Pickers in narrow, sloping vineyards lose much of the day carrying full crates to the row's end, and nobody knows how much came from where. A farm research group needs a vineyard harvest assistant robot: a wheeled carrier that follows one picker, holds her open crate, weighs the grapes as they go in and drives off when the crate is full. It logs position and heading at each weighing, also at standstill. The researchers will move sensors and change the navigation electronics during the season, without opening the housing of the drives.

The picker's crate is 350 x 510 x 320 mm, weighs 2 kg and is lifted off by hand. The robot works on grass and soil strewn with prunings, in dew, rain, dust and juice, at 0 to 40 °C. People work beside it: emergency stops follow ISO 13850, can be reached from front and rear, and still work if one switching device fails.

The maker is a small machine builder with general machining, sheet-metal, welding, plastics, casting and electronics suppliers within reach.

| Target | Value |
|---|---|
| Volume | 10 a year |
| Payload | 18 kg of grapes |
| Weighing error | 0.1 kg at most |
| Width between the vines | 800 mm at most |
| Length, height | 2.0 m, 1.8 m at most |
| Crate rim above ground | 1.15 m at most |
| Mass with empty crate | 130 kg at most |
| Clearance between the wheels | 250 mm at least |
| Slope, any direction | 10° |
| Speed | 2.5 m/s |
| Headland for turning round | 3.0 m |
| Supply | 48 V, to suit the farm's chargers |
| Running time | 4 h at a mean 150 W |
| Heading error at standstill | 2° at most |
| Cost of parts | €20,000 at most |

**Design reasoning**

**1. What the slope asks of the wheels**

At the limits the robot weighs 130 + 18 = 148 kg. A 10° slope pulls with 148 x 9.81 x sin 10° = 252 N. Soft ground, taken as a tenth of the weight, adds 145 N. The wheels must therefore push with about 400 N.

The tyres are 235 mm across and foam-filled, so a thorn or a cut cane cannot flatten them. With all four driven, each needs 400 x 0.1175 / 4 = 11.8 N m.

**2. Turning round in 3 m**

- Skid steering drags every tyre sideways. At a friction of 0.8 that takes about 0.8 x 1,452 x 0.368 = 427 N m, or 910 N forward on one side and 910 N back on the other, 470 mm apart. It would tear the grass and need far larger motors.
- Steering only the front wheels, at a mean lock of 35°, sweeps a circle of about 3.3 m.
- Steering all four lets the robot spin about its middle and move sideways into the next row. This wins, at the price of four steering drives.

Each wheel stands under its own kingpin. A tyre 132 mm wide, twisted on the spot under 600 N, resists with about 0.8 x 600 x 0.033 = 16 N m. The gear motor gives 0.32 N m x 30 x 3 at 80 %, which is 23 N m.

A pin in the large gear meets a fixed lug at 162° each way. The wheel's cable can run straight through the hollow kingpin, without a slip ring, and cannot be wound up.

**3. A gear inside each hub**

A 500 W hub motor gives 3.4 N m. Four of them driving directly would push with only 116 N. A sun of 21 teeth, three planets on a fixed carrier and a ring of 93 give 4.43 to 1, hence 14 N m at the wheel with 93 % efficiency and 3 m/s at 1,085 rpm.

The hub shell runs on its own two bearings, so wheel shocks pass by the gears. The steel ring is pressed 0.08 mm into its aluminium barrel. That grip is gone once the hub warms by 0.08 / (130 x 12e-6) = 51 K, so a pin carries the torque, and the outer cover stands 0.4 mm away to keep the ring on its seat.

Brakes that close without power hold 4 x 4.5 x 4.43 / 0.1175 = 679 N against the slope's 252 N.

**4. One leg, one short arm**

The design comes out at an estimated 104 kg, 122 kg laden. If it rocks onto two wheels, each bears 600 N, and 105 N sideways on a cross slope. A single milled leg on the inner side is enough: at its face the 42CrMo4 axle bends with 600 x 73 + 105 x 117.5 = 56 N m, about 77 MPa, and its nut's 100 N m adds some 120. Even trebled for notch and shocks, that is under the steel's yield of 750 MPa, if ordered quenched and tempered; the leg sees under 50 of its 276 MPa. The tyre stays free to change.

Each fork hangs from a 190 mm swing arm with its damper halfway along. Travel is 15 mm each way, enough for small bumps but not for ruts. The rear springs are stiffer, because mast and cabinet stand behind.

The arms turn on 12 mm pins of quenched and tempered 42CrMo4, zinc plated against rust. In stainless 303 they would have a strength margin of only about 1.35 at rest on two wheels across a slope. Full braking in that pose adds 170 x 323 / 95 = 580 N at a rear damper and would use it up. The tempered steel yields at three times the stress or more, which makes the margin at rest about 1.35 x 3 = 4.

**5. A base that opens downward**

The chassis is a bent tub with two bays, welded from 3.42 mm aluminium 5052. Laser and brake need no tooling; a casting would need patterns for ten sets a year. Gussets and lugs lead the suspension's loads to the deck.

The 7.2 kg battery stands low and forward, against the weight behind. It comes out downward on its own plate, so the scale stays in place.

The shell is ASA, vacuum formed in two halves that meet at the widest line, so each draws off a simple plug. An injection tool spread over ten robots would break the cost target. A sponge seal closes the seam, and rubber gaiters close the wheel wells.

**6. Weighing without a bypass**

Four corner cells would need summing and trimming. One single-point 60 kg cell between two 12.7 mm plates costs less. The guides that centre the crate stand on the pan, with 3 mm of play, so whatever they bear is weighed. Four bolts wait 0.5 mm under the upper plate against overload. The outer locating bolts stand 23 mm clear and meet only a crate that tips.

**7. Sky, sight and changeable electronics**

Heading at standstill needs two satellite antennas. At 570 mm apart, a 10 mm error between them turns the heading by 1°. A boom at 1,340 mm carries them above the picker's work and under the height limit. Two cameras, 504 mm apart, look forward from a cross boom.

Frame and mast are 30 x 30 slotted profile, so sensors move with a hex key. A welded tube frame would be lighter but fixed. The navigation electronics have their own steel cabinet at the rear, with a sealed door. The inertial sensor sits there too, because in the base the researchers couldn't change it without opening the drives' housing. It plugs into the vision computer, and its tilt reaches the base over the network lead.

**8. Stopping, and the leads**

Stop buttons sit on nose, tail and cabinet. Each opens two chains, and each chain drops one of two contactors in series. Either contactor cuts all four drives, and the brakes close.

Wheel cables leave through the axle, end their jacket in the fork's crown and go on as loose cores in a braid, which takes the steering's twist. Panel sockets let the leads from cameras, scale display and cabinet unplug from the base.

**Making ten sets a year**

- Milled 6061: legs, crowns, swing arms, motor mounts; the mount's pilot and dowel holes share a set-up, so that the gears keep their distance.
- Turned: axles, kingpins, pins, barrels, covers, rotor cups. Gears are hobbed or broached; sun and planets are hardened.
- Laser cut: deck and end panels; bent as well: chassis, cabinet, scale pan.
- Printed ASA: gear cases and camera holders.
- Pressed in a simple mould: the rubber gaiters.
- Sawn: profile, damper bars, hinge blocks.
- Bought: motors, brakes, bearings, dampers, battery, drives, computers, load cell, tyres.

**Assembly and service**

1. Weld the chassis; build and pin in the swing arms.
2. Fit battery, drives and boards; wire them; add the skirt and gaiters.
3. Build each hub and bolt it to its fork leg; screw the crowns to the kingpins, then the legs to the crowns.
4. Fit deck and hood, connect the end panels, then add the scale.
5. Add frame, cabinet, mast and door; test the stops and calibrate.

A wheel comes away with its cable, whose plugs pass the kingpin. Two hatches reach the fuses and the front drives.

**Check**

| Target | Verdict |
|---|---|
| 10 a year | met with few special tools: forming plugs, a gaiter mould and the ring gear's broach, whose cost is still open |
| 18 kg payload | met: with crate, pan, guides and upper plate the 60 kg cell bears about 18 + 2 + 6 = 26 kg |
| 0.1 kg error | to be tested; on a 10° slope the grapes alone read 18 x (1 - cos 10°) = 0.27 kg low, which the computer must correct from the inertial sensor's tilt |
| Width | met: 652 mm; about 722 mm with the wheels at their worst angle |
| Length, height | met: 1,765 and 1,620 mm |
| Crate rim | met: 1,005 mm |
| Mass | met by estimate, 104 kg; to be weighed |
| Clearance | met: 277 mm at full bump, between the forks |
| 10° slope | drive and brakes met; cross-slope stability and a full stop downhill to be worked out from the centre of mass, then tested |
| Speed | met: 3 m/s |
| Headland | met: 2.4 m, set by the boom's tip |
| 48 V, 4 h | met by a new pack at room temperature: 720 Wh / 150 W = 4.8 h; near 0 °C to be tested; a larger pack is needed if cold or age takes over a sixth |
| Heading | to be tested |
| Dew, rain, dust, juice, 0 to 40 °C | to be tested; the belly plate needs a gasket, which the model lacks |
| Stops | two separate chains; in reach behind, on the cabinet's roof, but the nose and tail buttons, 0.5 m up, must rise to the 0.6 m that ISO 13850 advises; conformity to be tested |
| Cost | not costed; formed shell, profile frame, single cell and bought drives serve it |

Two weak spots I can't accept as drawn. The boom reaches 630 mm behind its rear post, so the outer antenna will shake on rough ground; its sway must be worked out, and a stay added if the heading suffers. Wheel travel is short: the buyer must say how deep the ruts are, and deep ones need longer dampers.

Nor can I accept a third. The lugs that hold the pivot pins, and their welds, miss a proof for full braking on two wheels across a slope, with its 580 N more at a rear damper. Both must be worked out for it before release. The model doesn't have any strengthening that this may call for.

design.py (build123d, millimetres) builds the pieces and their assembly, and ends with product, the parts list, where each made piece names the folder of its shop programs. Its other words: bodies: what moves as one, the first standing still; joins: how the copies of a body hold; joints: a tree, each at 0 in the pose drawn; stops: copies that meet at the end of a range; loops: pins that close a linkage; couples: gears, screws, belts and cables; rolls: how it runs on the floor; springs: their two ends; order: each copy with the way it comes from, and how far; show: about six seconds of the product at work; along: threaded on before the wire is fixed; bends: pressed aside as the other moves; carries: the load of its use; yearly: how many are made in a year; spec: the ratings, loads, sizes and flows of such a product; drives: what moves each axis; tools: tool points with their payload; harnesses: wires and cables with their ends, holds and runs, cut to length. Part 1 of 4:

FILE: design.py
"""Vineyard harvest assistant: a four-wheel base that carries a picker's crate on a scale.

+x is the robot's right, +y its front; the origin lies on the ground between the wheels.
"""
import math
import re
from collections import defaultdict
from functools import cache

from build123d import *


X, Y, Z = Vector(1, 0, 0), Vector(0, 1, 0), Vector(0, 0, 1)
CUT = Mode.SUBTRACT
BOTH = (-1, 1)
PITCH = {3: 0.5, 4: 0.7, 5: 0.8, 6: 1, 8: 1.25}
CLEAR = {3: 3.4, 4: 4.5, 5: 5.5, 6: 6.6, 8: 9}
COUNTERBORE = {6: 11, 8: 14}
TIGHT, JOURNAL, SLIP = 0.02, 0.01, 0.01  # bearing seats are N7, the kingpin's journal k5, those of standing axles and pins g6
# Tyres, grommets, seals and gaskets are drawn at their free size, into what squeezes them

# Running gear
TRACK, WHEELBASE = 470, 736
TYRE_D, TYRE_W, LUG_H, LUGS = 235, 132, 8, 16
TYRE_BORE, BEAD_SQUEEZE = 145, 3  # stretched over the knurled rim, and squeezed by each cover's flange
AXLE_Z = TYRE_D / 2
STEER_RANGE, SWING_RANGE = 162, 4.5  # from the middle to the stops
TURN_RADIUS = 1430

# Hub motor; z runs outboard from the middle of the tyre
RIM_D, RIM_HALF, RIM_BORE, RING_SEAT, RING_SEAT_L, COVER_SEAT = 150, 54, 128, 130, 8, 131
FLANGE_D, FLANGE_T, SPIGOT_L, COVER_PCD, COVER_SCREWS = 164, 6, 6, 140, 6
HUB_MODULE, SUN_TEETH, PLANET_TEETH, RING_TEETH, BACKLASH = 1.25, 21, 36, 93, 0.1
PLANET_PCD = HUB_MODULE * (SUN_TEETH + PLANET_TEETH)
GEAR_Z, GEAR_W, PLANET_W, RING_END_PLAY = 28, 12, 8, 0.4
OUTER_NOSE_Z = GEAR_Z + GEAR_W + RING_END_PLAY  # the outer cover's spigot keeps the ring gear on its seat when the barrel is warm
AXLE_END, AXLE_THREAD_Z, AXLE_TIP, AXLE_FLATS, AXLE_BORE, OUTLET_Z = -108, -90, 66, 17, 10, -46.5
LEG_Z, LEG_T = -73, 19
SUPPORT_WASHER = (20.1, 28, 2)  # DIN 988: it spreads the thrust of the axle's narrow shoulder over the aluminium leg
STATOR_Z, BRAKE_Z, MAGNET_Z, ROTOR_Z, CIRCLIP_Z, SUN_Z, CARRIER_Z, OUTER_BEARING_Z = -38, -24, -35, -3, 11, 13, 41, 55
STATOR_D, STATOR_TEETH, MAGNETS, SUN_PCD, BRAKE_PCD = 104, 18, 20, 38, 48
WEB_Z, AIR_GAP, ARMATURE_T, LEAF_T, BRAKE_D = ROTOR_Z - 1, 0.2, 4.6, 0.4, 56
ARMATURE_Z = WEB_Z - LEAF_T - ARMATURE_T
HUB_KEY = (5, 5, 14)  # DIN 6885: width, height, length
CARRIER_KEYSEAT, STATOR_KEYSEAT = (48, 4.5), (-31, 11)  # middle along the axle, and floor from its axis
RING_PIN_Z, RING_PIN_ANGLE, RING_SLOT, CABLE_SEAL_L = GEAR_Z + RING_SEAT_L + 1.5, 90, (4.1, 2.6), 10
HALL_Z, HALL_RADII, HALL_ARC, HALL_SCREW_R, HALL_SCREW_ANGLES = -44.6, (20, 58), (50, 220), 25, (80, 195)
PCB_T = 1.6

# Fork and steering; z runs up from the underside of the swing arm
CROWN_Z, CROWN_T, FORK_W, CROWN_NOSE, KINGPIN_PCD = 247, 25, 76, 17, 48
FORK_SCREW_Y, FORK_DOWEL_Y, GROOVE_W, GROOVE_DEPTH, GROMMET_HOLE, MOTOR_CABLE = 27, 15, 13, 18, 14, 5.6
CROWN_DRAIN = (LEG_Z + 10, 0)  # through the floor of the cable groove
ARM_Z, ARM_T, ARM_L, ARM_W, ARM_NECK, ARM_BOSS_D = 308, 30, 190, 76, 56, 84
KINGPIN_BEARING = (30, 62, 23.8)  # 3206: bore, outside, width
KINGPIN_FOOT, KINGPIN_TOP, KINGPIN_BORE, RETAINER_PCD = CROWN_Z + CROWN_T - ARM_Z, 56, 18, 73
STEER_MODULE, STEER_TEETH, PINION_TEETH, STEER_GEAR_Z, STEER_GEAR_W = 1.5, 60, 20, 33, 14
STEER_OFFSET = STEER_MODULE * (STEER_TEETH + PINION_TEETH) / 2
STEER_KEY, STEER_KEY_Z, STEER_KEY_FLOOR = (8, 7, 16), 34, 11
MOUNT_H, MOUNT_ROOF, MOUNT_X, MOUNT_SCREW_Y, MOUNT_DOWEL_Y, GEARBOX_PCD = 30, 6, 30.5, 18, -2, 40
STOP_PIN, STOP_PIN_R, STOP_LUG_TIP = (8, 26), 29, 24
CASE_BORE, CASE_WALL, CASE_FLOOR, CASE_SCREW, CASE_PLAY = 97, 2.4, (99, 1.21), (68, 45), 0.2
PIVOT_Y, PIVOT_Z, LUG_T, LUG_GAP = WHEELBASE / 2 - ARM_L, ARM_Z + ARM_T / 2, 9.53, 59
DAMPER_X, DAMPER_ARM, DAMPER_L, EYE_W, SPRING_L, SPRING_Z = 175, 95, 150, 24, 90, 22
EYE_D, EYE_WASHER = 12.7, (8.4, 16, 1.6)  # ISO 7089 washers keep the eyes on their sleeves
DAMPER_Y = PIVOT_Y + DAMPER_ARM
DAMPER_STROKE = DAMPER_ARM * math.sin(math.radians(SWING_RANGE))

# Chassis
FLOOR_Z, CHASSIS_T, CHASSIS_R = 300, 3.42, 4.5
INSIDE_Z = FLOOR_Z + CHASSIS_T
TUB_X, TUB_Y, TUB_FLANGE, DECK_SCREW_Y, DECK_SCREW_X = 278, 150, 183, 169, 190
BAY_X, BAY_END = 125, 460
WALL_TOP, BAY_TOP = 526, 497
BAY_WALL = [(TUB_Y, BAY_TOP), (305, BAY_TOP), (345, 440), (395, 440), (BAY_END, 340)]
WHEEL_GROMMET, STEER_GROMMET = (WHEELBASE / 2, 415), (312, 440)
BAY_FLOOR_SCREWS = [(-70, 445), (70, 445)]
TUB_FLOOR_SCREWS = [(-255, 15), (255, 15)]
BATTERY, BATTERY_Y, STRAP_SCREW_X, STRAP_T = (170, 170, 195), 48, 105, 1.9
BATTERY_WAY, BELLY, BELLY_PITCH = (238, 180), (278, 202), (260, 150)
BATTERY_PAD, STRAP_H = 3, BATTERY[2] + 2.5
STRAP_W, STRAP_R, STRAP_TIP, STRAP_SIDE = 50.8, 3, STRAP_SCREW_X + 11, BATTERY[0] / 2 + 3 + STRAP_T / 2
POWER_BOARD, POWER_BOARD_AT, POWER_BOARD_SCREWS, BOARD_POST = (280, 92), (0, -90), (270, 82), 12
# Bought boxes: place, size, and the pitch of their two fixing holes along x
DRIVE = ((59, 362), (84, 124, 28), 96)
COMPUTER = ((0, -215), (150, 100, 42), 164)
ROUTER = ((-205, -75), (84, 100, 28), 96)
CONTACTORS = [((205, y), (44, 44, 56), 56) for y in (-15, -80)]

# Shell: half the outline at the crease, and how far each upper facet leans in
DECK_Z, DECK_T, CREASE_Z, SHELL_R, SKIRT_LEAN = 540, 4.76, 430, 8, 4
HOOD_T, SKIRT_T = 3.2, 3.3  # as formed from sheets of 4 and 5
ROOF_Z = DECK_Z - DECK_T
CREASE = [(150, -515), (325, -385), (325, 515), (255, 565)]
LEAN = dict(tail=180, tail_corner=70, side=30, nose_corner=70, nose=95)
SEAM, SEAL_BEAD, SEAL_LIP_T, SEAL_LIPS = 4, 6, 2, (8, 10)  # the lips reach so far under and over the crease
WELL_GAP, WELL_L = 5, 106  # round each swing arm
GAITER_T, GAITER_DEPTH, GAITER_FLANGE, GAITER_TAPER, KINGPIN_NECK = 1.5, 10, 10, 10, 38
HATCH_YS, HATCH_PITCH, HATCH_GASKET_T, WASHER_T = (-80, 350), (160, 104), 1.2, 0.8
HATCH, HATCHWAY = [(104, -60), (136, -33), (136, 33), (104, 60)], [(98, -44), (122, -24), (122, 24), (98, 44)]
ROOF_SCREWS = [(s * 277, y) for s in BOTH for y in (-280, -80, 100, 350)]
PANEL_T, PANEL_HOLE = 1.9, 22.3  # IEC 60947-5-1 mounting hole
TAIL_PANEL, TAIL_SCREWS = [(166, 42), (258, 196)], [(s * x, y) for s in BOTH for x, y in ((155, 53), (232, 185))]
NOSE_PANEL, NOSE_SCREWS = [(232, 35), (232, 122)], [(s * 215, y) for s in BOTH for y in (48, 109)]
TAIL_FITTINGS = dict(switch=(138, 130), stop=(-55, 95), reset=(-115, 95), charge=(75, 95), aux=(10, 95),
                     lan=(60, 150), usb_right=(10, 150), usb_left=(-40, 150), usb_scale=(-90, 150))
NOSE_STOP = (150, 85)
STOP_L, FITTING_L, SOCKET_MOUTH, SWITCH_W, TIE_MOUNT = 38, 26, 3, 42, (19, 5)
LIGHT_Z, LIGHTS, LIGHT_PITCH, LIGHT_BOARD, LIGHT_SCREWS, LIGHT_GAP = 416, 12, 14, (190, 22), 180, 7
LENS = (168, 10, 1)
WIFI_AERIAL, WIFI_AERIAL_AT = (70, 18, 5), (140, -45)  # on the left wall, from the middle of its crease

# Frame of slotted profile: 30 x 30, slot 8, M8 core
STRUT, SLOT_W, SLOT_LIP, SLOT_ROOM, SLOT_DEPTH, CORE_D, CORE_THREAD = 30, 8.2, 2.2, 16.5, 9, 6.8, 22
HALF = STRUT / 2
RAIL_X, RAIL_REAR, RAIL_FRONT = 265, -570, 430
RAIL_TOP = DECK_Z + STRUT
RACK_Y, RACK_Z = RAIL_REAR + HALF, 325
HANGER_X, HANGER_Z, HANGER_L = 135, 300, 350
GUARD_SPAN, GUARD_TOP = 450, 700
MAST_Y, BOOM_Z, BOOM_TIP, CROSS_BOOM_L = -250, 1340, -1200, 500
ANTENNA_YS, ANTENNA_POST_L, DISC_D, DISC_T = (RACK_Y, -1125), 220, 80, 7.94
BRACE_ANGLE, BRACE_SCREWS = 40, (55, 245)
BRACE_L = (RAIL_X - STRUT - 1) / math.cos(math.radians(BRACE_ANGLE))
GUSSET, GUSSET_WALL, GUSSET_HOLE = 28, 4, 15
CAMERA_X, CAMERA_DROP, CAMERA, CAMERA_SCREWS, HOLDER_T, HOLDER_SCREW_X = 252, 50, (52, 46, 24), 36, 8, 17
HOLDER_WASHER = (6.4, 18, 1.6)  # ISO 7093

# Scale and crate
SCALE_Y, BEARER_SPAN, BEARER_SCREW_X, SCALE_FOOT_X = 140, 260, 150, 225
PAN, PAN_SKIRT, PAN_T, PAN_STUDS = 400, 78, 1.21, 320
SPIDER_T, SPIDER_ARM, SHIM_T, STOP_PITCH, STOP_GAP = 12.7, 44, 4.76, (200, 116), 0.5  # the stops bear from 53 kg
CELL, CELL_SCREWS = (60, 174, 65), [(x, y) for x in (-15, 15) for y in (55, 77)]
PAD_T, MAT, MAT_PITCH = 8, (90, 65, 6), (220, 320)
CRADLE_T, CRADLE_PLAY, CRADLE_SIDE, CRADLE_END, CRADLE_STUDS = 3.04, 3, 240, 120, (320, 120)
GUIDE_H, GUIDE_FLARE, GUIDE_ANGLE = 25, 20, 35
CRATE, CRATE_RIB, CRATE_WALL, CRATE_DIP = (350, 510, 320), 14, 3, 282
CRATE_BELTS, CRATE_SIDE_RIBS, CRATE_END_RIBS = (8, 85, 165, 240, 279, 317), (112, 178, 208, 236), (55, 110, 150)
LOCATOR_Y, LOCATOR_T, LOCATOR_ROD_Z = CRATE_SIDE_RIBS[1] - CRATE_WALL / 2, 2.28, 18
INDICATOR, INDICATOR_Y, INDICATOR_Z, INDICATOR_PLUGS, PLUG_L = (245, 185, 42), 200, 635, (-8, 52), 32
BRACKET_T, BRACKET_SCREWS, INDICATOR_SCREWS = 3.42, 270, 160

# Cabinet; z runs from its back to its door, y up
CABINET, CABINET_Z, CABINET_T, DOOR_LIP, BOX_DEPTH = (300, 305, 200), 497.5, 1.21, 15, 180
CABINET_SCREWS, MOUTH = (2 * HANGER_X, 245), (256, 252)
HINGE_X, HINGE_Z, HINGE_BAR, DOOR_RANGE = -143.5, 189.5, 9.525, 100
STAY_PIVOT, STAY_PIN, STAY_W, STAY_T = (-63.5, 191.5), (-10, 160), 14, 1.9  # under the door and the floor
SHOULDER = (5.5, 2.5)  # DIN 923 M4
COLLAR, COLLAR_T, COLLAR_H, COLLAR_R, GASKET_W, GASKET_T = (262, 258), 1.9, 12.7, 9, 10, 7
LOCKS = [(100, 50), (100, -55)]
FAN, FAN_T, FAN_SCREWS, FAN_AT, GRILLE = 92, 25, 82.5, (20, 72), 104  # standard 92 mm fan
ROOF_STOP, BIG_GLANDS, SMALL_GLAND, GLAND_H, GLAND_CABLE = (0, 92), [(58, 78), (108, 78)], (-60, 36), 38, 5.8
COAX, COAX_PITCH, MOBILE_AERIAL, MOBILE_AERIAL_AT, AERIAL_STUD = 2.8, 5, (44, 15), (5, 30), 12
PLATE, PLATE_SCREWS, PLATE_Z = (230, 236), (205, 210), 12
VISION = ((-26, -60), (110, 90, 45), 124)
RECEIVER = ((-62, 40), (56, 44, 20), 68)
MODEM = ((76, -55), (40, 70, 22), 52)
TERMINALS = ((50, 40), (70, 30, 26), 82)
IMU = ((76, 2), (40, 40, 18), 52)


# ---------------------------------------------------------------- features that many pieces share
def polar(radius, angle):
    return radius * math.cos(math.radians(angle)), radius * math.sin(math.radians(angle))


def ring_of(pcd, count, start=0):
    return [polar(pcd / 2, start + 360 * k / count) for k in range(count)]


def corners(width, height):
    return [(sx * width / 2, sy * height / 2) for sx in BOTH for sy in BOTH]


def pair(pitch, y=0, x=0):
    return [(x + s * pitch / 2, y) for s in BOTH]


def both_halves(half):
    return [*half, *((-x, y) for x, y in reversed(half))]


def feet_of(box, side=1):
    (x, y), _, pitch = box
    return pair(pitch, y, side * x)


def block(x0, x1, y0, y1, z0, z1, mode=Mode.ADD):
    with Locations(((x0 + x1) / 2, (y0 + y1) / 2, (z0 + z1) / 2)):
        Box(abs(x1 - x0), abs(y1 - y0), abs(z1 - z0), mode=mode)


def boss(d, z0, z1, at=((0, 0),), plane=Plane.XY, mode=Mode.ADD):
    with Locations(*[plane.location * Pos(x, y, (z0 + z1) / 2) for x, y in at]):
        Cylinder(d / 2, abs(z1 - z0), mode=mode)


def bore(d, z0, z1, at=((0, 0),), plane=Plane.XY):
    boss(d, z0, z1, at, plane, CUT)


def tapped(size, mouth, end, at=((0, 0),), plane=Plane.XY):
    """Blind threads, with the tap drill three pitches deeper."""
    bore(size, mouth, end, at, plane)
    bore(size - PITCH[size], end, end + math.copysign(3 * PITCH[size], end - mouth), at, plane)


def turned(*profile):
    """A body of revolution about z from (diameter, z) points."""
    with BuildSketch(Plane.XZ) as section:
        Polygon(*[(d / 2, z) for d, z in profile], align=None)
    revolve(section.sketch, Axis.Z)


def outline(points, radius=0, plane=Plane.XY):
    """A polygon with rounded corners, facing along the plane's normal."""
    area = sum(a[0] * b[1] - a[1] * b[0] for a, b in zip(points, [*points[1:], points[0]]))
    with BuildSketch(plane) as sketch:
        Polygon(*(points if area > 0 else points[::-1]), align=None)
        if radius:
            fillet(sketch.vertices(), radius)
    return sketch.sketch


def oblong(x0, x1, y0, y1, radius=0, plane=Plane.XY):
    return outline([(x0, y0), (x1, y0), (x1, y1), (x0, y1)], radius, plane)


def slab(width, height, z0, z1, radius=0, mode=Mode.ADD):
    extrude(oblong(-width / 2, width / 2, -height / 2, height / 2, radius, Plane.XY.offset(z0)), z1 - z0, mode=mode)


def folded(points, t, radius, plane):
    """The section of a bent sheet, from the corners of its middle line and its inside radius."""
    points = [Vector(p) for p in points]
    left = [Z.cross(b - a).normalized() * t / 2 for a, b in zip(points, points[1:])]
    shifts = [left[0], *((a + b) / (1 + a.dot(b) / a.dot(a)) for a, b in zip(left, left[1:])), left[-1]]
    sides = [[p + s * shift for p, shift in zip(points, shifts)] for s in BOTH]
    with BuildSketch(plane) as section:
        add(outline([(p.X, p.Y) for p in sides[0] + sides[1][::-1]]))
        for k in range(1, len(points) - 1):
            inside = left[k - 1].cross(left[k]).Z > 0
            for side, r in ((inside, radius), (not inside, radius + t)):
                fillet(section.vertices().sort_by_distance(sides[side][k])[0], r)
    return section.sketch


def tray(width, height, base, rim, t):
    """A sheet at z = base with four sides bent to z = rim at a radius of one thickness, relieved at the corners."""
    way = math.copysign(1, rim - base)
    for plane, span, run in ((Plane.XZ, width, height), (Plane.YZ, height, width)):
        u, floor = (span - t) / 2, base + way * t / 2
        extrude(folded([(-u, rim), (-u, floor), (u, floor), (u, rim)], t, t, plane), run / 2 - 2 * t, both=True)
        for s in BOTH:
            extrude(oblong(s * u - t / 2, s * u + t / 2, base + way * 3 * t, rim, 0, plane), run / 2 - t - 0.2, both=True)


def flank(module, teeth, root, tip, thinning):
    """Radius and half tooth angle at five points of a 20 degree involute, from the foot up."""
    pitch, pressure = module * teeth / 2, math.radians(20)
    base = pitch * math.cos(pressure)
    involute = lambda r: math.tan(math.acos(base / r)) - math.acos(base / r)
    half = (math.pi * module / 2 - thinning) / (2 * pitch) + involute(pitch)
    radii = [max(base, root) + (tip - max(base, root)) * k / 4 for k in range(5)]
    return [(r, math.degrees(half - involute(r))) for r in radii]


def cut_teeth(module, teeth, z0, z1):
    """The gaps of a spur gear that has a tooth on +x."""
    root, tip = module * (teeth / 2 - 1.25), module * (teeth / 2 + 1.2)
    side, step = flank(module, teeth, root, tip, BACKLASH)[::2], 360 / teeth
    with BuildSketch() as gap:
        with BuildLine():
            near = ThreePointArc(*[polar(r, a) for r, a in side])
            far = ThreePointArc(*[polar(r, step - a) for r, a in side])
            floor = [polar(root, side[0][1]), polar(root, step - side[0][1])] if side[0][0] > root else []
            Polyline(near @ 0, *floor, far @ 0)
            Line(near @ 1, far @ 1)
        make_face()
    with BuildSketch(Plane.XY.offset(z0)) as gaps:
        with PolarLocations(0, teeth):
            add(gap.sketch)
    extrude(gaps.sketch, z1 - z0, dir=Z, mode=CUT)


def tip_d(module, teeth):
    return module * (teeth + 2)


def keyseat(key, z, floor):
    with BuildSketch(Plane.YZ.offset(floor)) as seat:
        with Locations((0, z)):
            SlotOverall(key[2], key[0], rotation=90)
    extrude(seat.sketch, key[1], mode=CUT)


def place(origin, z=Z, x=None):
    return Plane(Vector(origin), x_dir=x, z_dir=z).location


# ---------------------------------------------------------------- hub motor
# Turned outlines are (diameter, z) from one end to the other; the lathe programs follow the same points.
AXLE_INBOARD = [(17.6, AXLE_END), (20, AXLE_END + 1.2), (20, AXLE_THREAD_Z), (20, LEG_Z), (24, LEG_Z), (25 - SLIP, LEG_Z + 1),
                (25 - SLIP, -RIM_HALF), (30, -RIM_HALF)]
AXLE_OUTBOARD = [(14, AXLE_TIP), (15 - SLIP, AXLE_TIP - 0.5), (15 - SLIP, CARRIER_Z), (16.4, CARRIER_Z),
                 (17 - SLIP, CARRIER_Z - 0.5), (17 - SLIP, ROTOR_Z), (20, ROTOR_Z), (20, BRAKE_Z), (27, BRAKE_Z),
                 (28.03, BRAKE_Z - 0.5), (28.03, STATOR_Z), (30, STATOR_Z)]
AXLE_RELIEF, AXLE_GROOVE = (17.6, AXLE_THREAD_Z, AXLE_THREAD_Z + 3), (16.2, CIRCLIP_Z, CIRCLIP_Z + 1.1)


def groove(d, z0, z1, outer):
    with BuildSketch(Plane.XY.offset(z0)) as ring:
        Circle(outer / 2 + 1)
        Circle(d / 2, mode=CUT)
    extrude(ring.sketch, z1 - z0, mode=CUT)


def make_axle():
    with BuildPart() as axle:
        turned((0, AXLE_END), *AXLE_INBOARD, *AXLE_OUTBOARD[::-1], (0, AXLE_TIP))
        groove(*AXLE_RELIEF, 20)
        groove(*AXLE_GROOVE, 17)
        for s in BOTH:  # flats that take the motor's reaction
            block(-11, 11, s * AXLE_FLATS / 2, s * 11, AXLE_END, LEG_Z, CUT)
        for seat in (CARRIER_KEYSEAT, STATOR_KEYSEAT):
            keyseat(HUB_KEY, *seat)
        bore(AXLE_BORE, AXLE_END, OUTLET_Z + 5)
        bore(9, 0, 16, [(0, OUTLET_Z)], Plane.YZ)
    return axle.part


BARREL_BORE = [(COVER_SEAT + 1, RIM_HALF), (COVER_SEAT, RIM_HALF - 1), (COVER_SEAT, GEAR_Z + RING_SEAT_L + 1), (RING_SEAT, GEAR_Z + RING_SEAT_L),
               (RING_SEAT, GEAR_Z), (RIM_BORE, GEAR_Z), (RIM_BORE, 1 - RIM_HALF), (RIM_BORE + 1, -RIM_HALF)]
BARREL_THREAD = 12
RING_PIN = Plane.YZ.rotated((0, 0, RING_PIN_ANGLE))  # it clocks the ring gear before its seat grips, and carries the torque when the barrel is warm


def make_rim_barrel():
    with BuildPart() as barrel:
        turned(*BARREL_BORE, (RIM_D - 1, -RIM_HALF), (RIM_D, 0.5 - RIM_HALF), (RIM_D, RIM_HALF - 0.5), (RIM_D - 1, RIM_HALF))
        for s in BOTH:
            tapped(5, s * RIM_HALF, s * (RIM_HALF - BARREL_THREAD), ring_of(COVER_PCD, COVER_SCREWS))
        bore(4, 0, RIM_D, [(0, RING_PIN_Z)], RING_PIN)
    return barrel.part


def cover_spigot(seat, s):
    """The side of a cover that enters the barrel's seat; s is the sign of that end."""
    nose, d = OUTER_NOSE_Z if s > 0 else SPIGOT_L - RIM_HALF, seat - 0.06
    return [(d - 1, nose), (d, nose + s * 0.5), (d, s * RIM_HALF), (FLANGE_D - 2, s * RIM_HALF), (FLANGE_D, s * (RIM_HALF + 1))]


def seal_groove(seat, s):
    return (seat - 3, *sorted((s * (RIM_HALF - 1.6), s * (RIM_HALF - 4.3))))


COVER_FACE = RIM_HALF + FLANGE_T
INNER_COVER_BACK = [(54, -72), (56, -71), (56, -63), (62, -COVER_FACE), (FLANGE_D - 2, -COVER_FACE), (FLANGE_D, 1 - COVER_FACE)]
INNER_COVER_BORE = [(118, -48), (118, -54), (48, -54), (47 - TIGHT, -54.5), (47 - TIGHT, -66), (35, -66), (35, -70.5), (27, -70.5), (27, -72)]
OUTER_COVER_BACK = [(50, 70), (120, COVER_FACE), (FLANGE_D - 2, COVER_FACE), (FLANGE_D, COVER_FACE - 1)]
OUTER_COVER_BORE = [(120, OUTER_NOSE_Z), (120, OUTER_BEARING_Z), (36, OUTER_BEARING_Z), (35 - TIGHT, OUTER_BEARING_Z + 0.5), (35 - TIGHT, AXLE_TIP),
                    (28, AXLE_TIP), (28, AXLE_TIP + 1)]


def make_inner_cover():
    with BuildPart() as cover:
        turned(*cover_spigot(RIM_BORE, -1), *INNER_COVER_BACK[::-1], *INNER_COVER_BORE[::-1])
        groove(*seal_groove(RIM_BORE, -1), RIM_BORE)
        bore(CLEAR[5], -COVER_FACE, -RIM_HALF, ring_of(COVER_PCD, COVER_SCREWS))
    return cover.part


def make_outer_cover():
    with BuildPart() as cover:
        turned(*cover_spigot(COVER_SEAT, 1), *OUTER_COVER_BACK[::-1], (0, OUTER_COVER_BACK[0][1]), (0, AXLE_TIP + 1), *OUTER_COVER_BORE[::-1])
        groove(*seal_groove(COVER_SEAT, 1), COVER_SEAT)
        bore(CLEAR[5], RIM_HALF, COVER_FACE, ring_of(COVER_PCD, COVER_SCREWS))
    return cover.part


def tyre_section(half):
    """From one side's points: depth under the crown of the lugs, and distance from the middle."""
    return outline([(TYRE_D / 2 - depth, s * z) for s in BOTH for depth, z in half[::s]], 0, Plane.XZ)


CARCASS = [(LUG_H, 16), (LUG_H + 2, 38), (13, 53), (17, 59), (23, 62), (29, 60), (34, RIM_HALF + BEAD_SQUEEZE),
           ((TYRE_D - TYRE_BORE) / 2, RIM_HALF + BEAD_SQUEEZE)]
TREAD = [(0, 20), (2.5, 42), (6, 58), (14, TYRE_W / 2), (30, TYRE_W / 2)]


def make_tyre():
    bar, lugs = [(-17, -5), (-5, -5), (12, 34), (18, 70), (0, 70), (-3, 36)], []
    for s in BOTH:  # two rows of slanted lugs, half a pitch apart
        for k in range(LUGS):
            with BuildPart() as lug:
                extrude(outline([(u, s * v) for u, v in bar], 0, Plane.YZ.rotated((0, 0, (k + s / 4) * 360 / LUGS + 2)).offset(96)), 25)
                revolve(tyre_section(TREAD), Axis.Z, mode=Mode.INTERSECT)
            lugs.append(lug.part)
    with BuildPart() as tyre:
        revolve(tyre_section(CARCASS), Axis.Z)
        add(lugs)
    return tyre.part


ROTOR_OUTSIDE = [(45, SUN_Z), (46, SUN_Z - 0.5), (46, 0), (115, 0), (123, -4), (123, MAGNET_Z - 1)]
ROTOR_BORE = [(118, MAGNET_Z - 1), (117, MAGNET_Z - 0.5), (117, -11), (111, -11), (111, WEB_Z), (26, WEB_Z)]
ROTOR_SEAT = [(31, SUN_Z), (30 - TIGHT, SUN_Z - 0.5), (30 - TIGHT, ROTOR_Z), (26, ROTOR_Z)]
ROTOR_VENTS = ring_of(84, 3, 60)
SUN_SCREWS, LEAF_SCREWS, LEAF_RIVETS = ring_of(SUN_PCD, 3), ring_of(SUN_PCD, 3, 60), ring_of(SUN_PCD, 3)
ROTOR_THREAD, RIVET_RELIEF = 9, (6, 1.5)


def make_rotor_cup():
    with BuildPart() as cup:
        turned(*ROTOR_OUTSIDE, *ROTOR_BORE, *ROTOR_SEAT[::-1])
        tapped(4, SUN_Z, SUN_Z - ROTOR_THREAD, SUN_SCREWS)
        tapped(3, WEB_Z, WEB_Z + ROTOR_THREAD, LEAF_SCREWS)
        bore(RIVET_RELIEF[0], WEB_Z, WEB_Z + RIVET_RELIEF[1], LEAF_RIVETS)
        bore(12, WEB_Z, 0, ROTOR_VENTS)
    return cup.part


SUN_FLANGE_Z, SUN_HUB_Z, SUN_FOOT, SUN_NECK, SUN_BORE = SUN_Z + 4, SUN_Z + 9, SUN_Z + 1, 22.8, 18
SUN_SEAT = SUN_NECK - 0.07
SUN_SPIGOT = [(29.2, CIRCLIP_Z), (29.94, CIRCLIP_Z + 0.4), (29.94, SUN_Z), (46, SUN_Z), (46, SUN_FLANGE_Z)]
SUN_HUB = [(29, SUN_HUB_Z), (29, SUN_FLANGE_Z)]
SUN_SOCKET = [(SUN_NECK + 0.8, SUN_HUB_Z), (SUN_SEAT, SUN_HUB_Z - 0.5), (SUN_SEAT, SUN_FOOT), (SUN_BORE, SUN_FOOT)]
SUN_RECESS = [(26, CIRCLIP_Z), (26, SUN_Z), (SUN_BORE, SUN_Z)]
SUN_OUTSIDE = [(SUN_NECK - 1, SUN_FOOT), (SUN_NECK, SUN_FOOT + 0.8), (SUN_NECK, GEAR_Z), (tip_d(HUB_MODULE, SUN_TEETH), GEAR_Z),
               (tip_d(HUB_MODULE, SUN_TEETH), GEAR_Z + GEAR_W)]


def make_sun_flange():
    with BuildPart() as flange:
        turned(*SUN_SPIGOT, *SUN_HUB[::-1], *SUN_SOCKET, *SUN_RECESS[::-1])
        bore(CLEAR[4], SUN_Z, SUN_FLANGE_Z, SUN_SCREWS)
    return flange.part


def make_sun_gear():
    with BuildPart() as sun:
        turned(*SUN_OUTSIDE, (SUN_BORE, GEAR_Z + GEAR_W), (SUN_BORE, SUN_FOOT))
        cut_teeth(HUB_MODULE, SUN_TEETH, GEAR_Z, GEAR_Z + GEAR_W)
    return sun.part


PLANET_SEAT = 21.99  # 22 M6, for a 608 bearing
PLANET_BORE = [(22.8, 0), (PLANET_SEAT, 0.4), (PLANET_SEAT, 7), (18, 7), (18, PLANET_W)]


def make_planet():
    tip = tip_d(HUB_MODULE, PLANET_TEETH)
    with BuildPart() as planet:
        turned(*PLANET_BORE, (tip, PLANET_W), (tip, 0))
        cut_teeth(HUB_MODULE, PLANET_TEETH, 0, PLANET_W)
    return planet.part


PLANET_Z = GEAR_Z + (GEAR_W - PLANET_W) / 2
CARRIER_T = 6
PIN_JOURNAL = [(7.4, PLANET_Z - 2), (8 - SLIP, PLANET_Z - 1.7), (8 - SLIP, PLANET_Z + 7), (12, PLANET_Z + 7)]
PIN_SHANK = [(7.4, CARRIER_Z + CARRIER_T), (8.04, CARRIER_Z + CARRIER_T - 0.6), (8.04, CARRIER_Z), (12, CARRIER_Z)]
PIN_GROOVE = (6, PLANET_Z - 0.75, PLANET_Z)


def make_planet_pin():
    with BuildPart() as pin:
        turned((0, PIN_JOURNAL[0][1]), *PIN_JOURNAL, *PIN_SHANK[::-1], (0, PIN_SHANK[0][1]))
        groove(*PIN_GROOVE, 8)
    return pin.part


CARRIER_OUTSIDE = [(21.4, OUTER_BEARING_Z), (21.4, OUTER_BEARING_Z - 1), (28, OUTER_BEARING_Z - 1), (28, CARRIER_Z + CARRIER_T),
                   (88, CARRIER_Z + CARRIER_T), (88, CARRIER_Z)]
CARRIER_BORE, CARRIER_KEYWAY, CARRIER_WINDOWS = 15.01, 9.8, ring_of(58, 3, 60)


def make_planet_carrier():
    with BuildPart() as carrier:
        turned(*CARRIER_OUTSIDE, (CARRIER_BORE, CARRIER_Z), (CARRIER_BORE, OUTER_BEARING_Z))
        block(0, CARRIER_KEYWAY, -HUB_KEY[0] / 2, HUB_KEY[0] / 2, CARRIER_Z, OUTER_BEARING_Z, CUT)
        bore(8, CARRIER_Z, CARRIER_Z + CARRIER_T, ring_of(PLANET_PCD, 3))
        bore(20, CARRIER_Z, CARRIER_Z + CARRIER_T, CARRIER_WINDOWS)
    return carrier.part


RING_TIP_D = HUB_MODULE * (RING_TEETH - 1.8)
RING_OUTSIDE = [(RING_SEAT - 1, 0), (RING_SEAT + 0.08, 1), (RING_SEAT + 0.08, GEAR_W)]


def ring_teeth():
    """The outline of the ring gear's inside, with a tooth on +x."""
    side = flank(HUB_MODULE, RING_TEETH, RING_TIP_D / 2, HUB_MODULE * (RING_TEETH / 2 + 1.25), -BACKLASH)[::2]
    gap = [*((r, -a) for r, a in side), *side[::-1]]
    return [polar(r, a + 360 * (k + 0.5) / RING_TEETH) for k in range(RING_TEETH) for r, a in gap]


def make_ring_gear():
    with BuildPart() as ring:
        turned((0, 0), *RING_OUTSIDE, (0, GEAR_W))
        extrude(outline(ring_teeth()), GEAR_W, mode=CUT)
        width, depth = RING_SLOT
        extrude(oblong(-width / 2, width / 2, 0, GEAR_W, 0, RING_PIN.offset(RING_SEAT / 2 - depth)), depth + 1, mode=CUT)
    return ring.part


HALL_SCREWS = [polar(HALL_SCREW_R, a) for a in HALL_SCREW_ANGLES]
BRAKE_SCREWS, BRAKE_LEADS = ring_of(BRAKE_PCD, 3, 20), polar(BRAKE_PCD / 2, -50)
PHASE_OUTLET, BRAKE_OUTLET_Z = (40, 0, -45), -42


def make_stator():
    with BuildPart() as stator:
        turned((28, STATOR_Z), (36, STATOR_Z), (36, -28), (60, -28), (60, -34), (STATOR_D, -34), (STATOR_D, -12), (60, -12),
               (60, BRAKE_Z), (28, BRAKE_Z))
        with Locations((0, 0, -23)):
            with PolarLocations(STATOR_D / 2, STATOR_TEETH, 180 / STATOR_TEETH):
                Box(8, 2.5, 22, mode=CUT)  # slot mouths
            with PolarLocations(42, STATOR_TEETH):
                Box(12, 11.5, 33)  # coils
        block(PHASE_OUTLET[0], 47, -4, 4, PHASE_OUTLET[2] - 2.5, -34)
        boss(7, HALL_Z + PCB_T, -28, HALL_SCREWS)
        bore(3, HALL_Z, -33, HALL_SCREWS)
        bore(CLEAR[3], -28, BRAKE_Z, BRAKE_SCREWS)
        bore(7, -28, BRAKE_Z, [BRAKE_LEADS])
        block(0, 16.3, -HUB_KEY[0] / 2, HUB_KEY[0] / 2, STATOR_Z, BRAKE_Z, CUT)
    return stator.part


def make_magnet_ring():
    with BuildPart() as ring:
        turned((STATOR_D + 1, 0), (116.9, 0), (116.9, 24), (STATOR_D + 1, 24))
        with PolarLocations(STATOR_D / 2 + 1, MAGNETS):
            Box(5, 1.5, 48, mode=CUT)
    return ring.part


def make_brake():
    face = ARMATURE_Z - AIR_GAP - BRAKE_Z
    with BuildPart() as brake:
        turned((24, 0), (BRAKE_D, 0), (BRAKE_D, face), (24, face))
        bore(3, 0, 8, BRAKE_SCREWS)
        boss(6, BRAKE_OUTLET_Z - BRAKE_Z, 0, [BRAKE_LEADS])  # sleeve that takes its leads through the stator
    return brake.part


def make_brake_armature():
    """It hangs on its leaf spring by three rivets, and the magnet draws it across the air gap when the coil is dead."""
    with BuildPart() as armature:
        turned((27, 0), (BRAKE_D, 0), (BRAKE_D, ARMATURE_T), (27, ARMATURE_T))
        bore(6.5, 0, ARMATURE_T, LEAF_SCREWS)  # clear of the heads of the spring's screws
        boss(3, ARMATURE_T, ARMATURE_T + LEAF_T, LEAF_RIVETS)
        boss(5, ARMATURE_T + LEAF_T, ARMATURE_T + LEAF_T + 1, LEAF_RIVETS)
    return armature.part


def make_brake_spring():
    """A flat ring, screwed to the rotor between its rivets: stiff in torsion, soft along the axle."""
    with BuildPart() as spring:
        boss(SUN_PCD + 9, 0, LEAF_T)
        bore(SUN_PCD - 9, 0, LEAF_T)
        bore(3.1, 0, LEAF_T, LEAF_SCREWS + LEAF_RIVETS)
    return spring.part


def make_hall_board():
    first, last = HALL_ARC
    with BuildPart() as board:
        with BuildSketch():
            with BuildLine():
                inner, outer = (CenterArc((0, 0), r, first, last - first) for r in HALL_RADII)
                Line(inner @ 0, outer @ 0)
                Line(inner @ 1, outer @ 1)
            make_face()
        extrude(amount=PCB_T, dir=Z)
        bore(3.2, 0, PCB_T, HALL_SCREWS)
    return board.part


# ---------------------------------------------------------------- fork, steering and suspension
LEG_TOP = CROWN_Z + CROWN_T - AXLE_Z
LEG_JOINT = LEG_TOP - CROWN_T / 2
LEG_SCREWS, LEG_DOWELS = ([(LEG_JOINT, s * y) for s in BOTH] for y in (FORK_SCREW_Y, FORK_DOWEL_Y))
LEG_RECESS = (SUPPORT_WASHER[1] + 0.5, SUPPORT_WASHER[2])


def axle_slot():
    with BuildSketch() as slot:
        RectangleRounded(20.1, AXLE_FLATS + 0.1, 4.5)
    return slot.sketch


def leg_outline():
    half = [(-24, 19), (100, FORK_W / 2), (LEG_TOP, FORK_W / 2)]
    with BuildSketch() as leg:
        add(outline([*half, *((x, -y) for x, y in half[::-1])]))
        fillet(leg.vertices().group_by(Axis.X)[0], 18)
        fillet(leg.vertices().group_by(Axis.X)[-1], 3)
    return leg.sketch


def make_fork_leg():
    """x runs up from the axle."""
    with BuildPart() as leg:
        extrude(leg_outline(), LEG_T)
        extrude(axle_slot(), LEG_T, mode=CUT)
        bore(LEG_RECESS[0], LEG_T - LEG_RECESS[1], LEG_T)
        bore(CLEAR[8], 0, LEG_T, LEG_SCREWS)
        bore(5.1, 0, LEG_T, LEG_DOWELS)
        bore(GROMMET_HOLE, 0, LEG_T, [(LEG_JOINT, 0)])
    return leg.part


def crown_outline():
    with BuildSketch() as crown:
        add(oblong(LEG_Z, CROWN_NOSE, -FORK_W / 2, FORK_W / 2))
        with Locations((CROWN_NOSE, 0)):
            Circle(FORK_W / 2)
    return crown.sketch


def cable_groove():
    with BuildSketch() as way:
        add(oblong(LEG_Z - GROOVE_W, 0, -GROOVE_W / 2, GROOVE_W / 2))
        Circle(KINGPIN_BORE / 2 + 1)
    return way.sketch


def make_fork_crown():
    with BuildPart() as crown:
        extrude(crown_outline(), CROWN_T)
        extrude(Pos(0, 0, CROWN_T) * cable_groove(), -GROOVE_DEPTH, mode=CUT)
        bore(28, CROWN_T - 3, CROWN_T)  # pilot for the kingpin
        bore(CLEAR[6], 0, CROWN_T, [*ring_of(KINGPIN_PCD, 4, 45), CROWN_DRAIN])
        bore(COUNTERBORE[6], 0, 7, ring_of(KINGPIN_PCD, 4, 45))
        tapped(8, LEG_Z, LEG_Z + 19, pair(2 * FORK_SCREW_Y, CROWN_T / 2), Plane.YZ)
        bore(5, LEG_Z, LEG_Z + 11, pair(2 * FORK_DOWEL_Y, CROWN_T / 2), Plane.YZ)
    return crown.part


STEER_GEAR_TOP = STEER_GEAR_Z + STEER_GEAR_W
KINGPIN_STEM = [(27.6, KINGPIN_TOP), (30, KINGPIN_TOP - 1.2), (30, KINGPIN_BEARING[2] + 1), (30 + JOURNAL, KINGPIN_BEARING[2]),
                (30 + JOURNAL, 0), (KINGPIN_NECK, 0), (KINGPIN_NECK, KINGPIN_FOOT + 8), (60, KINGPIN_FOOT + 8)]
KINGPIN_PILOT = [(27, KINGPIN_FOOT - 2.5), (27.96, KINGPIN_FOOT - 2), (27.96, KINGPIN_FOOT), (60, KINGPIN_FOOT)]
KINGPIN_RELIEF = (27.6, STEER_GEAR_TOP - 3.5, STEER_GEAR_TOP - 0.5)
KINGPIN_WAY = [(KINGPIN_BORE + 3, KINGPIN_TOP), (KINGPIN_BORE, KINGPIN_TOP - 1.5), (KINGPIN_BORE, KINGPIN_FOOT), (KINGPIN_BORE + 5, KINGPIN_FOOT - 2.5)]


def make_kingpin():
    with BuildPart() as kingpin:
        turned(*KINGPIN_STEM, *KINGPIN_PILOT[::-1], *KINGPIN_WAY[::-1])
        groove(*KINGPIN_RELIEF, 30)
        keyseat(STEER_KEY, STEER_KEY_Z, STEER_KEY_FLOOR)
        bore(6, KINGPIN_FOOT, KINGPIN_FOOT + 8, ring_of(KINGPIN_PCD, 4, 45))
    return kingpin.part


def chamfered_bore(d, z0, z1):
    way = math.copysign(0.5, z1 - z0)
    return [(d + 1, z0), (d, z0 + way), (d, z1 - way), (d + 1, z1)]


STEER_GEAR_OUTSIDE = [(41, KINGPIN_BEARING[2]), (41, STEER_GEAR_Z), (tip_d(STEER_MODULE, STEER_TEETH), STEER_GEAR_Z),
                      (tip_d(STEER_MODULE, STEER_TEETH), STEER_GEAR_TOP)]
STEER_GEAR_BORE, STEER_KEYWAY = chamfered_bore(30.03, KINGPIN_BEARING[2], STEER_GEAR_TOP), 18.3
STEER_GEAR_WINDOWS = [p for start in (-45, 0, 45) for p in ring_of(62, 2, start)]
STOP_PIN_HOLES = ring_of(2 * STOP_PIN_R, 2, 90)  # two, so that one gear suits every corner
PINION_W, PINION_KEYWAY = STEER_GEAR_W + 2, 7.8
PINION_BORE = chamfered_bore(12.02, 0, PINION_W)


def make_steering_gear():
    with BuildPart() as gear:
        turned(*STEER_GEAR_OUTSIDE, *STEER_GEAR_BORE[::-1])
        cut_teeth(STEER_MODULE, STEER_TEETH, STEER_GEAR_Z, STEER_GEAR_TOP)
        block(0, STEER_KEYWAY, -STEER_KEY[0] / 2, STEER_KEY[0] / 2, 0, STEER_GEAR_TOP, CUT)
        bore(15, STEER_GEAR_Z, STEER_GEAR_TOP, STEER_GEAR_WINDOWS)
        bore(STOP_PIN[0], STEER_GEAR_Z, STEER_GEAR_TOP, STOP_PIN_HOLES)
    return gear.part


def make_steering_pinion():
    tip = tip_d(STEER_MODULE, PINION_TEETH)
    with BuildPart() as pinion:
        turned(*PINION_BORE, (tip, PINION_W), (tip, 0))
        cut_teeth(STEER_MODULE, PINION_TEETH, 0, PINION_W)
        block(0, PINION_KEYWAY, -2, 2, 0, PINION_W, CUT)
    return pinion.part


def arm_outline():
    with BuildSketch() as arm:
        add(outline(both_halves([(ARM_W / 2, 0), (ARM_W / 2, 110), (ARM_NECK / 2, 150), (ARM_NECK / 2, ARM_L + ARM_T / 2)])))
        fillet(arm.vertices().group_by(Axis.Y)[2], 30)
        with BuildLine():
            Polyline(polar(ARM_BOSS_D / 2, 5), (ARM_W / 2, 45), (-ARM_W / 2, 45), polar(ARM_BOSS_D / 2, 175))
            CenterArc((0, 0), ARM_BOSS_D / 2, 175, 190)
        make_face()
    return arm.sketch


ARM_ROOF, PINION_SCREW_ROOM = 3, (12, 2)


def arm_pocket():
    return outline(both_halves([(22, 44), (22, 112), (16, 170)]), 10)


MOUNT_SCREWS, MOUNT_DOWELS = (pair(2 * MOUNT_X, STEER_OFFSET + y) for y in (MOUNT_SCREW_Y, MOUNT_DOWEL_Y))
RETAINER_SCREWS = ring_of(RETAINER_PCD, 3, 90)


def make_swing_arm():
    """y runs from the kingpin to the pivot. Both cheeks are tapped for the damper, so that one arm suits every corner."""
    with BuildPart() as arm:
        extrude(arm_outline(), ARM_T, dir=Z)
        extrude(arm_pocket(), ARM_T - ARM_ROOF, mode=CUT)  # its roof keeps mud and fingers from the gears
        bore(PINION_SCREW_ROOM[0], ARM_T - PINION_SCREW_ROOM[1], ARM_T, [(0, STEER_OFFSET)])
        bore(KINGPIN_BEARING[1] - TIGHT, 0, KINGPIN_BEARING[2])
        bore(54, 0, ARM_T)
        tapped(4, 0, 10, RETAINER_SCREWS)
        tapped(6, ARM_T, ARM_T - 13, MOUNT_SCREWS)
        bore(5, ARM_T - 10, ARM_T, MOUNT_DOWELS)
        bore(14, -ARM_W, ARM_W, [(ARM_L, ARM_T / 2)], Plane.YZ)
        bore(8, -ARM_W, ARM_W, [(ARM_L - DAMPER_ARM, ARM_T / 2)], Plane.YZ)
    return arm.part


def make_bearing_retainer():
    with BuildPart() as retainer:
        boss(ARM_BOSS_D, 0, PANEL_T)
        bore(54, 0, PANEL_T)
        bore(CLEAR[4], 0, PANEL_T, RETAINER_SCREWS)
    return retainer.part


MOUNT_FRONT, MOUNT_BACK, CASE_THREAD = STEER_OFFSET - 27, STEER_OFFSET + 29, 9


def mount_outline():
    """The pin in the steering gear meets the lug on its roof at either end of the range."""
    lug = polar(STOP_PIN_R, STEER_RANGE)[1] - STOP_PIN[0] / 2
    with BuildSketch() as plan:
        add(outline(both_halves([(lug, STOP_LUG_TIP), (lug, MOUNT_FRONT), (ARM_W / 2, MOUNT_FRONT), (ARM_W / 2, MOUNT_BACK)])))
        fillet([v for v in plan.vertices() if v.Y > STOP_LUG_TIP + 1], 4.5)
    return plan.sketch


def mount_pocket():
    """Room for the pinion, opening out round the steering gear."""
    return outline(both_halves([(52, 15), (52, 42), (22, 46), (22, STEER_OFFSET + 23)]), 8)


GEARBOX_SCREWS = [(x, y + STEER_OFFSET) for x, y in ring_of(GEARBOX_PCD, 4, 45)]


def make_motor_mount():
    with BuildPart() as mount:
        extrude(mount_outline(), MOUNT_H)
        extrude(mount_pocket(), MOUNT_H - MOUNT_ROOF, mode=CUT)
        bore(32, 0, MOUNT_H, [(0, STEER_OFFSET)])
        bore(CLEAR[4], 0, MOUNT_H, GEARBOX_SCREWS)
        bore(CLEAR[6], 0, MOUNT_H, MOUNT_SCREWS)
        bore(5.1, 0, MOUNT_H, MOUNT_DOWELS)
        for s in BOTH:
            tapped(4, s * ARM_W / 2, s * (ARM_W / 2 - CASE_THREAD), [(CASE_SCREW[0], CASE_SCREW[1] - ARM_T)], Plane.YZ)
    return mount.part


def make_gear_case():
    """It closes the motor mount round the steering gears and holds their grease. z runs from the underside of the swing arm."""
    ceiling, side, ear = ARM_T + MOUNT_H + CASE_PLAY, ARM_W / 2, CASE_SCREW[0] + 7
    with BuildPart() as case:
        boss(CASE_BORE + 2 * CASE_WALL, ARM_T, ceiling + CASE_WALL)
        block(-side - CASE_WALL, side + CASE_WALL, 0, ear, ARM_T, ceiling + CASE_WALL)
        bore(CASE_BORE, ARM_T, ceiling)
        block(-side, side, 0, ear, ARM_T, ceiling, CUT)
        bore(CASE_FLOOR[0] + 2 * CASE_PLAY, ARM_T, ARM_T + CASE_FLOOR[1])
        bore(KINGPIN_BORE + 1, ceiling, ceiling + CASE_WALL)
        bore(GEARBOX_D + 3 * CASE_PLAY, ceiling, ceiling + CASE_WALL, [(0, STEER_OFFSET)])
        block(-side, side, STEER_OFFSET, ear, ceiling, ceiling + CASE_WALL, CUT)
        bore(CLEAR[4], -ARM_W, ARM_W, [CASE_SCREW], Plane.YZ)
    return case.part


def make_gear_case_floor():
    """It closes the case where the gear overhangs the arm."""
    with BuildPart() as floor:
        boss(CASE_FLOOR[0], 0, CASE_FLOOR[1])
        bore(STEER_GEAR_OUTSIDE[0][0] + 3, 0, CASE_FLOOR[1])
    return floor.part


MOTOR_OUTLET, GEARBOX_D = (33, 0, 100), 52

def make_steering_motor():
    with BuildPart() as motor:
        turned((12.2, -3), (31.95, -3), (31.95, 0), (GEARBOX_D, 0), (GEARBOX_D, 52), (57, 52), (57, 121), (53, 125), (0, 125), (0, 12), (12.2, 12))
        bore(4, 0, 10, ring_of(GEARBOX_PCD, 4, 45))
        boss(16, 20, MOTOR_OUTLET[0], [MOTOR_OUTLET[1:]], Plane.YZ)
    return motor.part


def make_steering_motor_shaft():
    end = STEER_GEAR_Z - 1 - ARM_T - MOUNT_H
    with BuildPart() as shaft:
        turned((0, end + 0.3), (12, end + 0.3), (12, end + PINION_W), (15, end + PINION_W), (15, -3.2), (12, -3.2), (12, 11.8), (0, 11.8))
        block(0, 7.5, -2, 2, end + 2, end + 14)  # its key
        bore(4, end, end + 12)
    return shaft.part


def make_pivot_lug():
    """x runs along the robot, y up. Its rib takes the pivot's moment up the tub's wall to the deck."""
    with BuildPart() as lug:
        with BuildSketch() as side:
            add(outline([(TUB_Y, PIVOT_Z - 13), (PIVOT_Y + 16, PIVOT_Z - 17), (PIVOT_Y + 16, PIVOT_Z + 10),
                         (TUB_Y + 28, PIVOT_Z + 40), (TUB_Y + 8, WALL_TOP - 4), (TUB_Y, WALL_TOP - 4)]))
            fillet(side.vertices().group_by(Axis.X)[-1], 14)
        extrude(amount=LUG_T)
        bore(12, 0, LUG_T, [(PIVOT_Y, PIVOT_Z)])
    return lug.part


PIVOT_GRIP = LUG_GAP + 2 * LUG_T + 0.3
PIVOT_PIN = [(10.5, -PIVOT_GRIP - 4), (11.96, -PIVOT_GRIP - 3), (11.96, 0), (17, 0), (17, 3)]
PIVOT_GROOVE = (9, -PIVOT_GRIP - 1.15, -PIVOT_GRIP)


def make_pivot_pin():
    with BuildPart() as pin:
        turned((0, PIVOT_PIN[0][1]), *PIVOT_PIN, (0, PIVOT_PIN[-1][1]))
        groove(*PIVOT_GROOVE, 12)
    return pin.part


def make_pivot_bush():
    with BuildPart() as bush:
        turned((12.02, 1), (20, 1), (20, 0), (14.04, 0), (14.04, -14), (12.02, -14))
    return bush.part


def damper_eye(z):
    boss(20, -7, 7, [(0, z)], Plane.YZ)
    boss(18, -EYE_W / 2 + 0.2, EYE_W / 2 - 0.2, [(0, z)], Plane.YZ)
    bore(EYE_D + 0.06, -EYE_W, EYE_W, [(0, z)], Plane.YZ)


def make_damper():
    """The lower eye is at z = 0. The piston meets the ends of its chamber at full bump and full droop."""
    seat, low, high = SPRING_Z + SPRING_L, 80 - DAMPER_STROKE, 88 + DAMPER_STROKE
    with BuildPart() as damper:
        turned((8.1, 55), (24, 55), (24, seat), (38, seat), (38, seat + 6), (24, seat + 6), (24, 134), (12, 138), (12, 143), (0, 143),
               (0, high), (18.1, high), (18.1, low), (8.1, low))
        damper_eye(DAMPER_L)
    return damper.part


def make_damper_rod():
    with BuildPart() as rod:
        turned((0, 7), (12, 7), (12, 16), (38, 19), (38, SPRING_Z), (24, SPRING_Z), (24, SPRING_Z + 4), (8, SPRING_Z + 4), (8, 80), (18, 80), (18, 88), (0, 88))
        damper_eye(0)
    return rod.part


def make_sleeve(inside, outside, length):
    with BuildPart() as sleeve:
        boss(outside, 0, length)
        bore(inside, 0, length)
    return sleeve.part


SPRING_D, FRONT_WIRE, REAR_WIRE = 36, 5, 5.5


def make_coil_spring(wire):
    """At mid travel the front ones bear 350 N and the rear ones 500 N, about their loads with a full crate; at full droop they
    still press on both seats. Drawn as a plain ring"""
    return make_sleeve(SPRING_D - 2 * wire, SPRING_D, SPRING_L)


EYE_SPACER, EYE_SEAT = (TRACK - ARM_W) / 2 - DAMPER_X - EYE_W / 2, EYE_W / 2 + EYE_WASHER[2]
BAR_D, BAR_THREAD, BAR_HALF = 25.4, 18, DAMPER_X - EYE_SEAT


def make_damper_bar():
    with BuildPart() as bar:
        boss(BAR_D, -BAR_HALF, BAR_HALF)
        for s in BOTH:
            tapped(8, s * BAR_HALF, s * (BAR_HALF - BAR_THREAD))
    return bar.part


# ---------------------------------------------------------------- chassis
DECK_SCREWS, RAIL_SCREWS = (corners(2 * x, 2 * DECK_SCREW_Y) for x in (DECK_SCREW_X, RAIL_X))
STRAP_SCREWS = pair(2 * STRAP_SCREW_X)
BELLY_SCREWS = [(x, y + BATTERY_Y) for x, y in corners(*BELLY_PITCH)]
BOARD_HOLES = [*corners(*POWER_BOARD_SCREWS), *((x, s * POWER_BOARD_SCREWS[1] / 2) for x in (0, -77.3) for s in BOTH)]
BOARD_POSTS = [(x + POWER_BOARD_AT[0], y + POWER_BOARD_AT[1]) for x, y in BOARD_HOLES]
TUB_STUDS, BAY_STUDS = [p for box in (ROUTER, *CONTACTORS) for p in feet_of(box)], [*feet_of(DRIVE), *feet_of(DRIVE, -1)]
# Holes for self-clinching studs, standoffs and nuts, by diameter
TUB_HOLES = {4: TUB_STUDS, 4.2: BOARD_POSTS, 5.4: TUB_FLOOR_SCREWS, 8.7: BELLY_SCREWS}
BAY_HOLES = {4: [*BAY_STUDS, *((x, -y) for x, y in feet_of(COMPUTER))], 5.4: BAY_FLOOR_SCREWS}


def under_battery(width, length):
    return oblong(-width / 2, width / 2, BATTERY_Y - length / 2, BATTERY_Y + length / 2, 8)


def make_chassis_tub():
    wall, low, high = TUB_Y - CHASSIS_T / 2, FLOOR_Z + CHASSIS_T / 2, ROOF_Z - CHASSIS_T / 2
    with BuildPart() as tub:
        extrude(folded(both_halves([(TUB_FLANGE, high), (wall, high), (wall, low)]), CHASSIS_T, CHASSIS_R, Plane.YZ), TUB_X, both=True)
        extrude(oblong(-112, 112, 328, 490, 15, Plane.XZ), TUB_Y + 1, both=True, mode=CUT)  # cable windows to the bays
        bore(8.7, ROOF_Z - CHASSIS_T, ROOF_Z, DECK_SCREWS + RAIL_SCREWS)
        extrude(under_battery(*BATTERY_WAY), INSIDE_Z, mode=CUT)
        for d, points in TUB_HOLES.items():
            bore(d, FLOOR_Z, INSIDE_Z, points)
    return tub.part


def make_chassis_bay():
    wall, low = BAY_X - CHASSIS_T / 2, FLOOR_Z + CHASSIS_T / 2
    with BuildPart() as bay:
        extrude(folded(both_halves([(wall, ROOF_Z), (wall, low)]), CHASSIS_T, CHASSIS_R, Plane.XZ), BAY_END, dir=Y)
        extrude(outline([*BAY_WALL, (BAY_END, 0), (TUB_Y, 0)], 0, Plane.YZ), TUB_X, both=True, mode=Mode.INTERSECT)
        bore(BAR_D + 0.25, -TUB_X, TUB_X, [(DAMPER_Y, PIVOT_Z + DAMPER_L)], Plane.YZ)
        bore(GROMMET_HOLE, -TUB_X, TUB_X, [WHEEL_GROMMET, STEER_GROMMET], Plane.YZ)
        for d, points in BAY_HOLES.items():
            bore(d, FLOOR_Z, INSIDE_Z, points)
    return bay.part


def make_bay_gusset():
    """It leads the dampers' thrust from the bay's wall up to the deck."""
    with BuildPart() as gusset:
        extrude(outline([(TUB_Y, BAY_TOP), (TUB_Y + 80, BAY_TOP), (TUB_Y + 80, BAY_TOP + 5), (TUB_Y + 6, WALL_TOP), (TUB_Y, WALL_TOP)]), CHASSIS_T)
    return gusset.part


def make_belly_plate():
    """The battery comes out on it, downward between the wheels."""
    with BuildPart() as plate:
        slab(*BELLY, 0, CHASSIS_T, 6)
        bore(CLEAR[6], 0, CHASSIS_T, corners(*BELLY_PITCH))
        bore(8.7, 0, CHASSIS_T, STRAP_SCREWS)
    return plate.part


def make_battery_tray():
    lip = BATTERY[1] / 2 + 2 + STRAP_T / 2
    with BuildPart() as cradle:
        extrude(folded(both_halves([(lip, 22), (lip, STRAP_T / 2)]), STRAP_T, STRAP_T, Plane.YZ), 60, both=True)
        slab(2 * STRAP_TIP, STRAP_W, 0, STRAP_T, 5)
        bore(CLEAR[6], 0, STRAP_T, STRAP_SCREWS)
    return cradle.part


def make_battery_strap():
    with BuildPart() as strap:
        hat = both_halves([(STRAP_TIP, STRAP_T / 2), (STRAP_SIDE, STRAP_T / 2), (STRAP_SIDE, STRAP_H + STRAP_T / 2)])
        extrude(folded(hat, STRAP_T, STRAP_R, Plane.XZ), STRAP_W / 2, both=True)
        bore(CLEAR[6], 0, STRAP_T, STRAP_SCREWS)
    return strap.part


def make_battery():
    with BuildPart() as battery:
        slab(*BATTERY[:2], 0, BATTERY[2], 8)
        plug, mouth = PORTS["Battery"]["power"]
        cut_socket(plug, mouth)
        _, height, depth = SOCKETS[plug]
        extrude(oblong(-0.5, 0.5, -height / 2, height / 2, 0, Plane(mouth)), -depth)  # wall between the poles
    return battery.part


def make_battery_pad():
    with BuildPart() as pad:
        slab(BATTERY[0] - 20, STRAP_W - 6, 0, BATTERY_PAD)
    return pad.part


def make_power_board():
    with BuildPart() as board:
        slab(*POWER_BOARD, 0, PCB_T, 3)
        bore(3.2, 0, PCB_T, BOARD_HOLES)
    return board.part


def make_light_board():
    with BuildPart() as board:
        slab(*LIGHT_BOARD, 0, PCB_T, 2)
        bore(3.2, 0, PCB_T, pair(LIGHT_SCREWS))
    return board.part


FOOT_T = 5


def on_lid(box, x, y):
    return Pos(x, y, box[1][2])
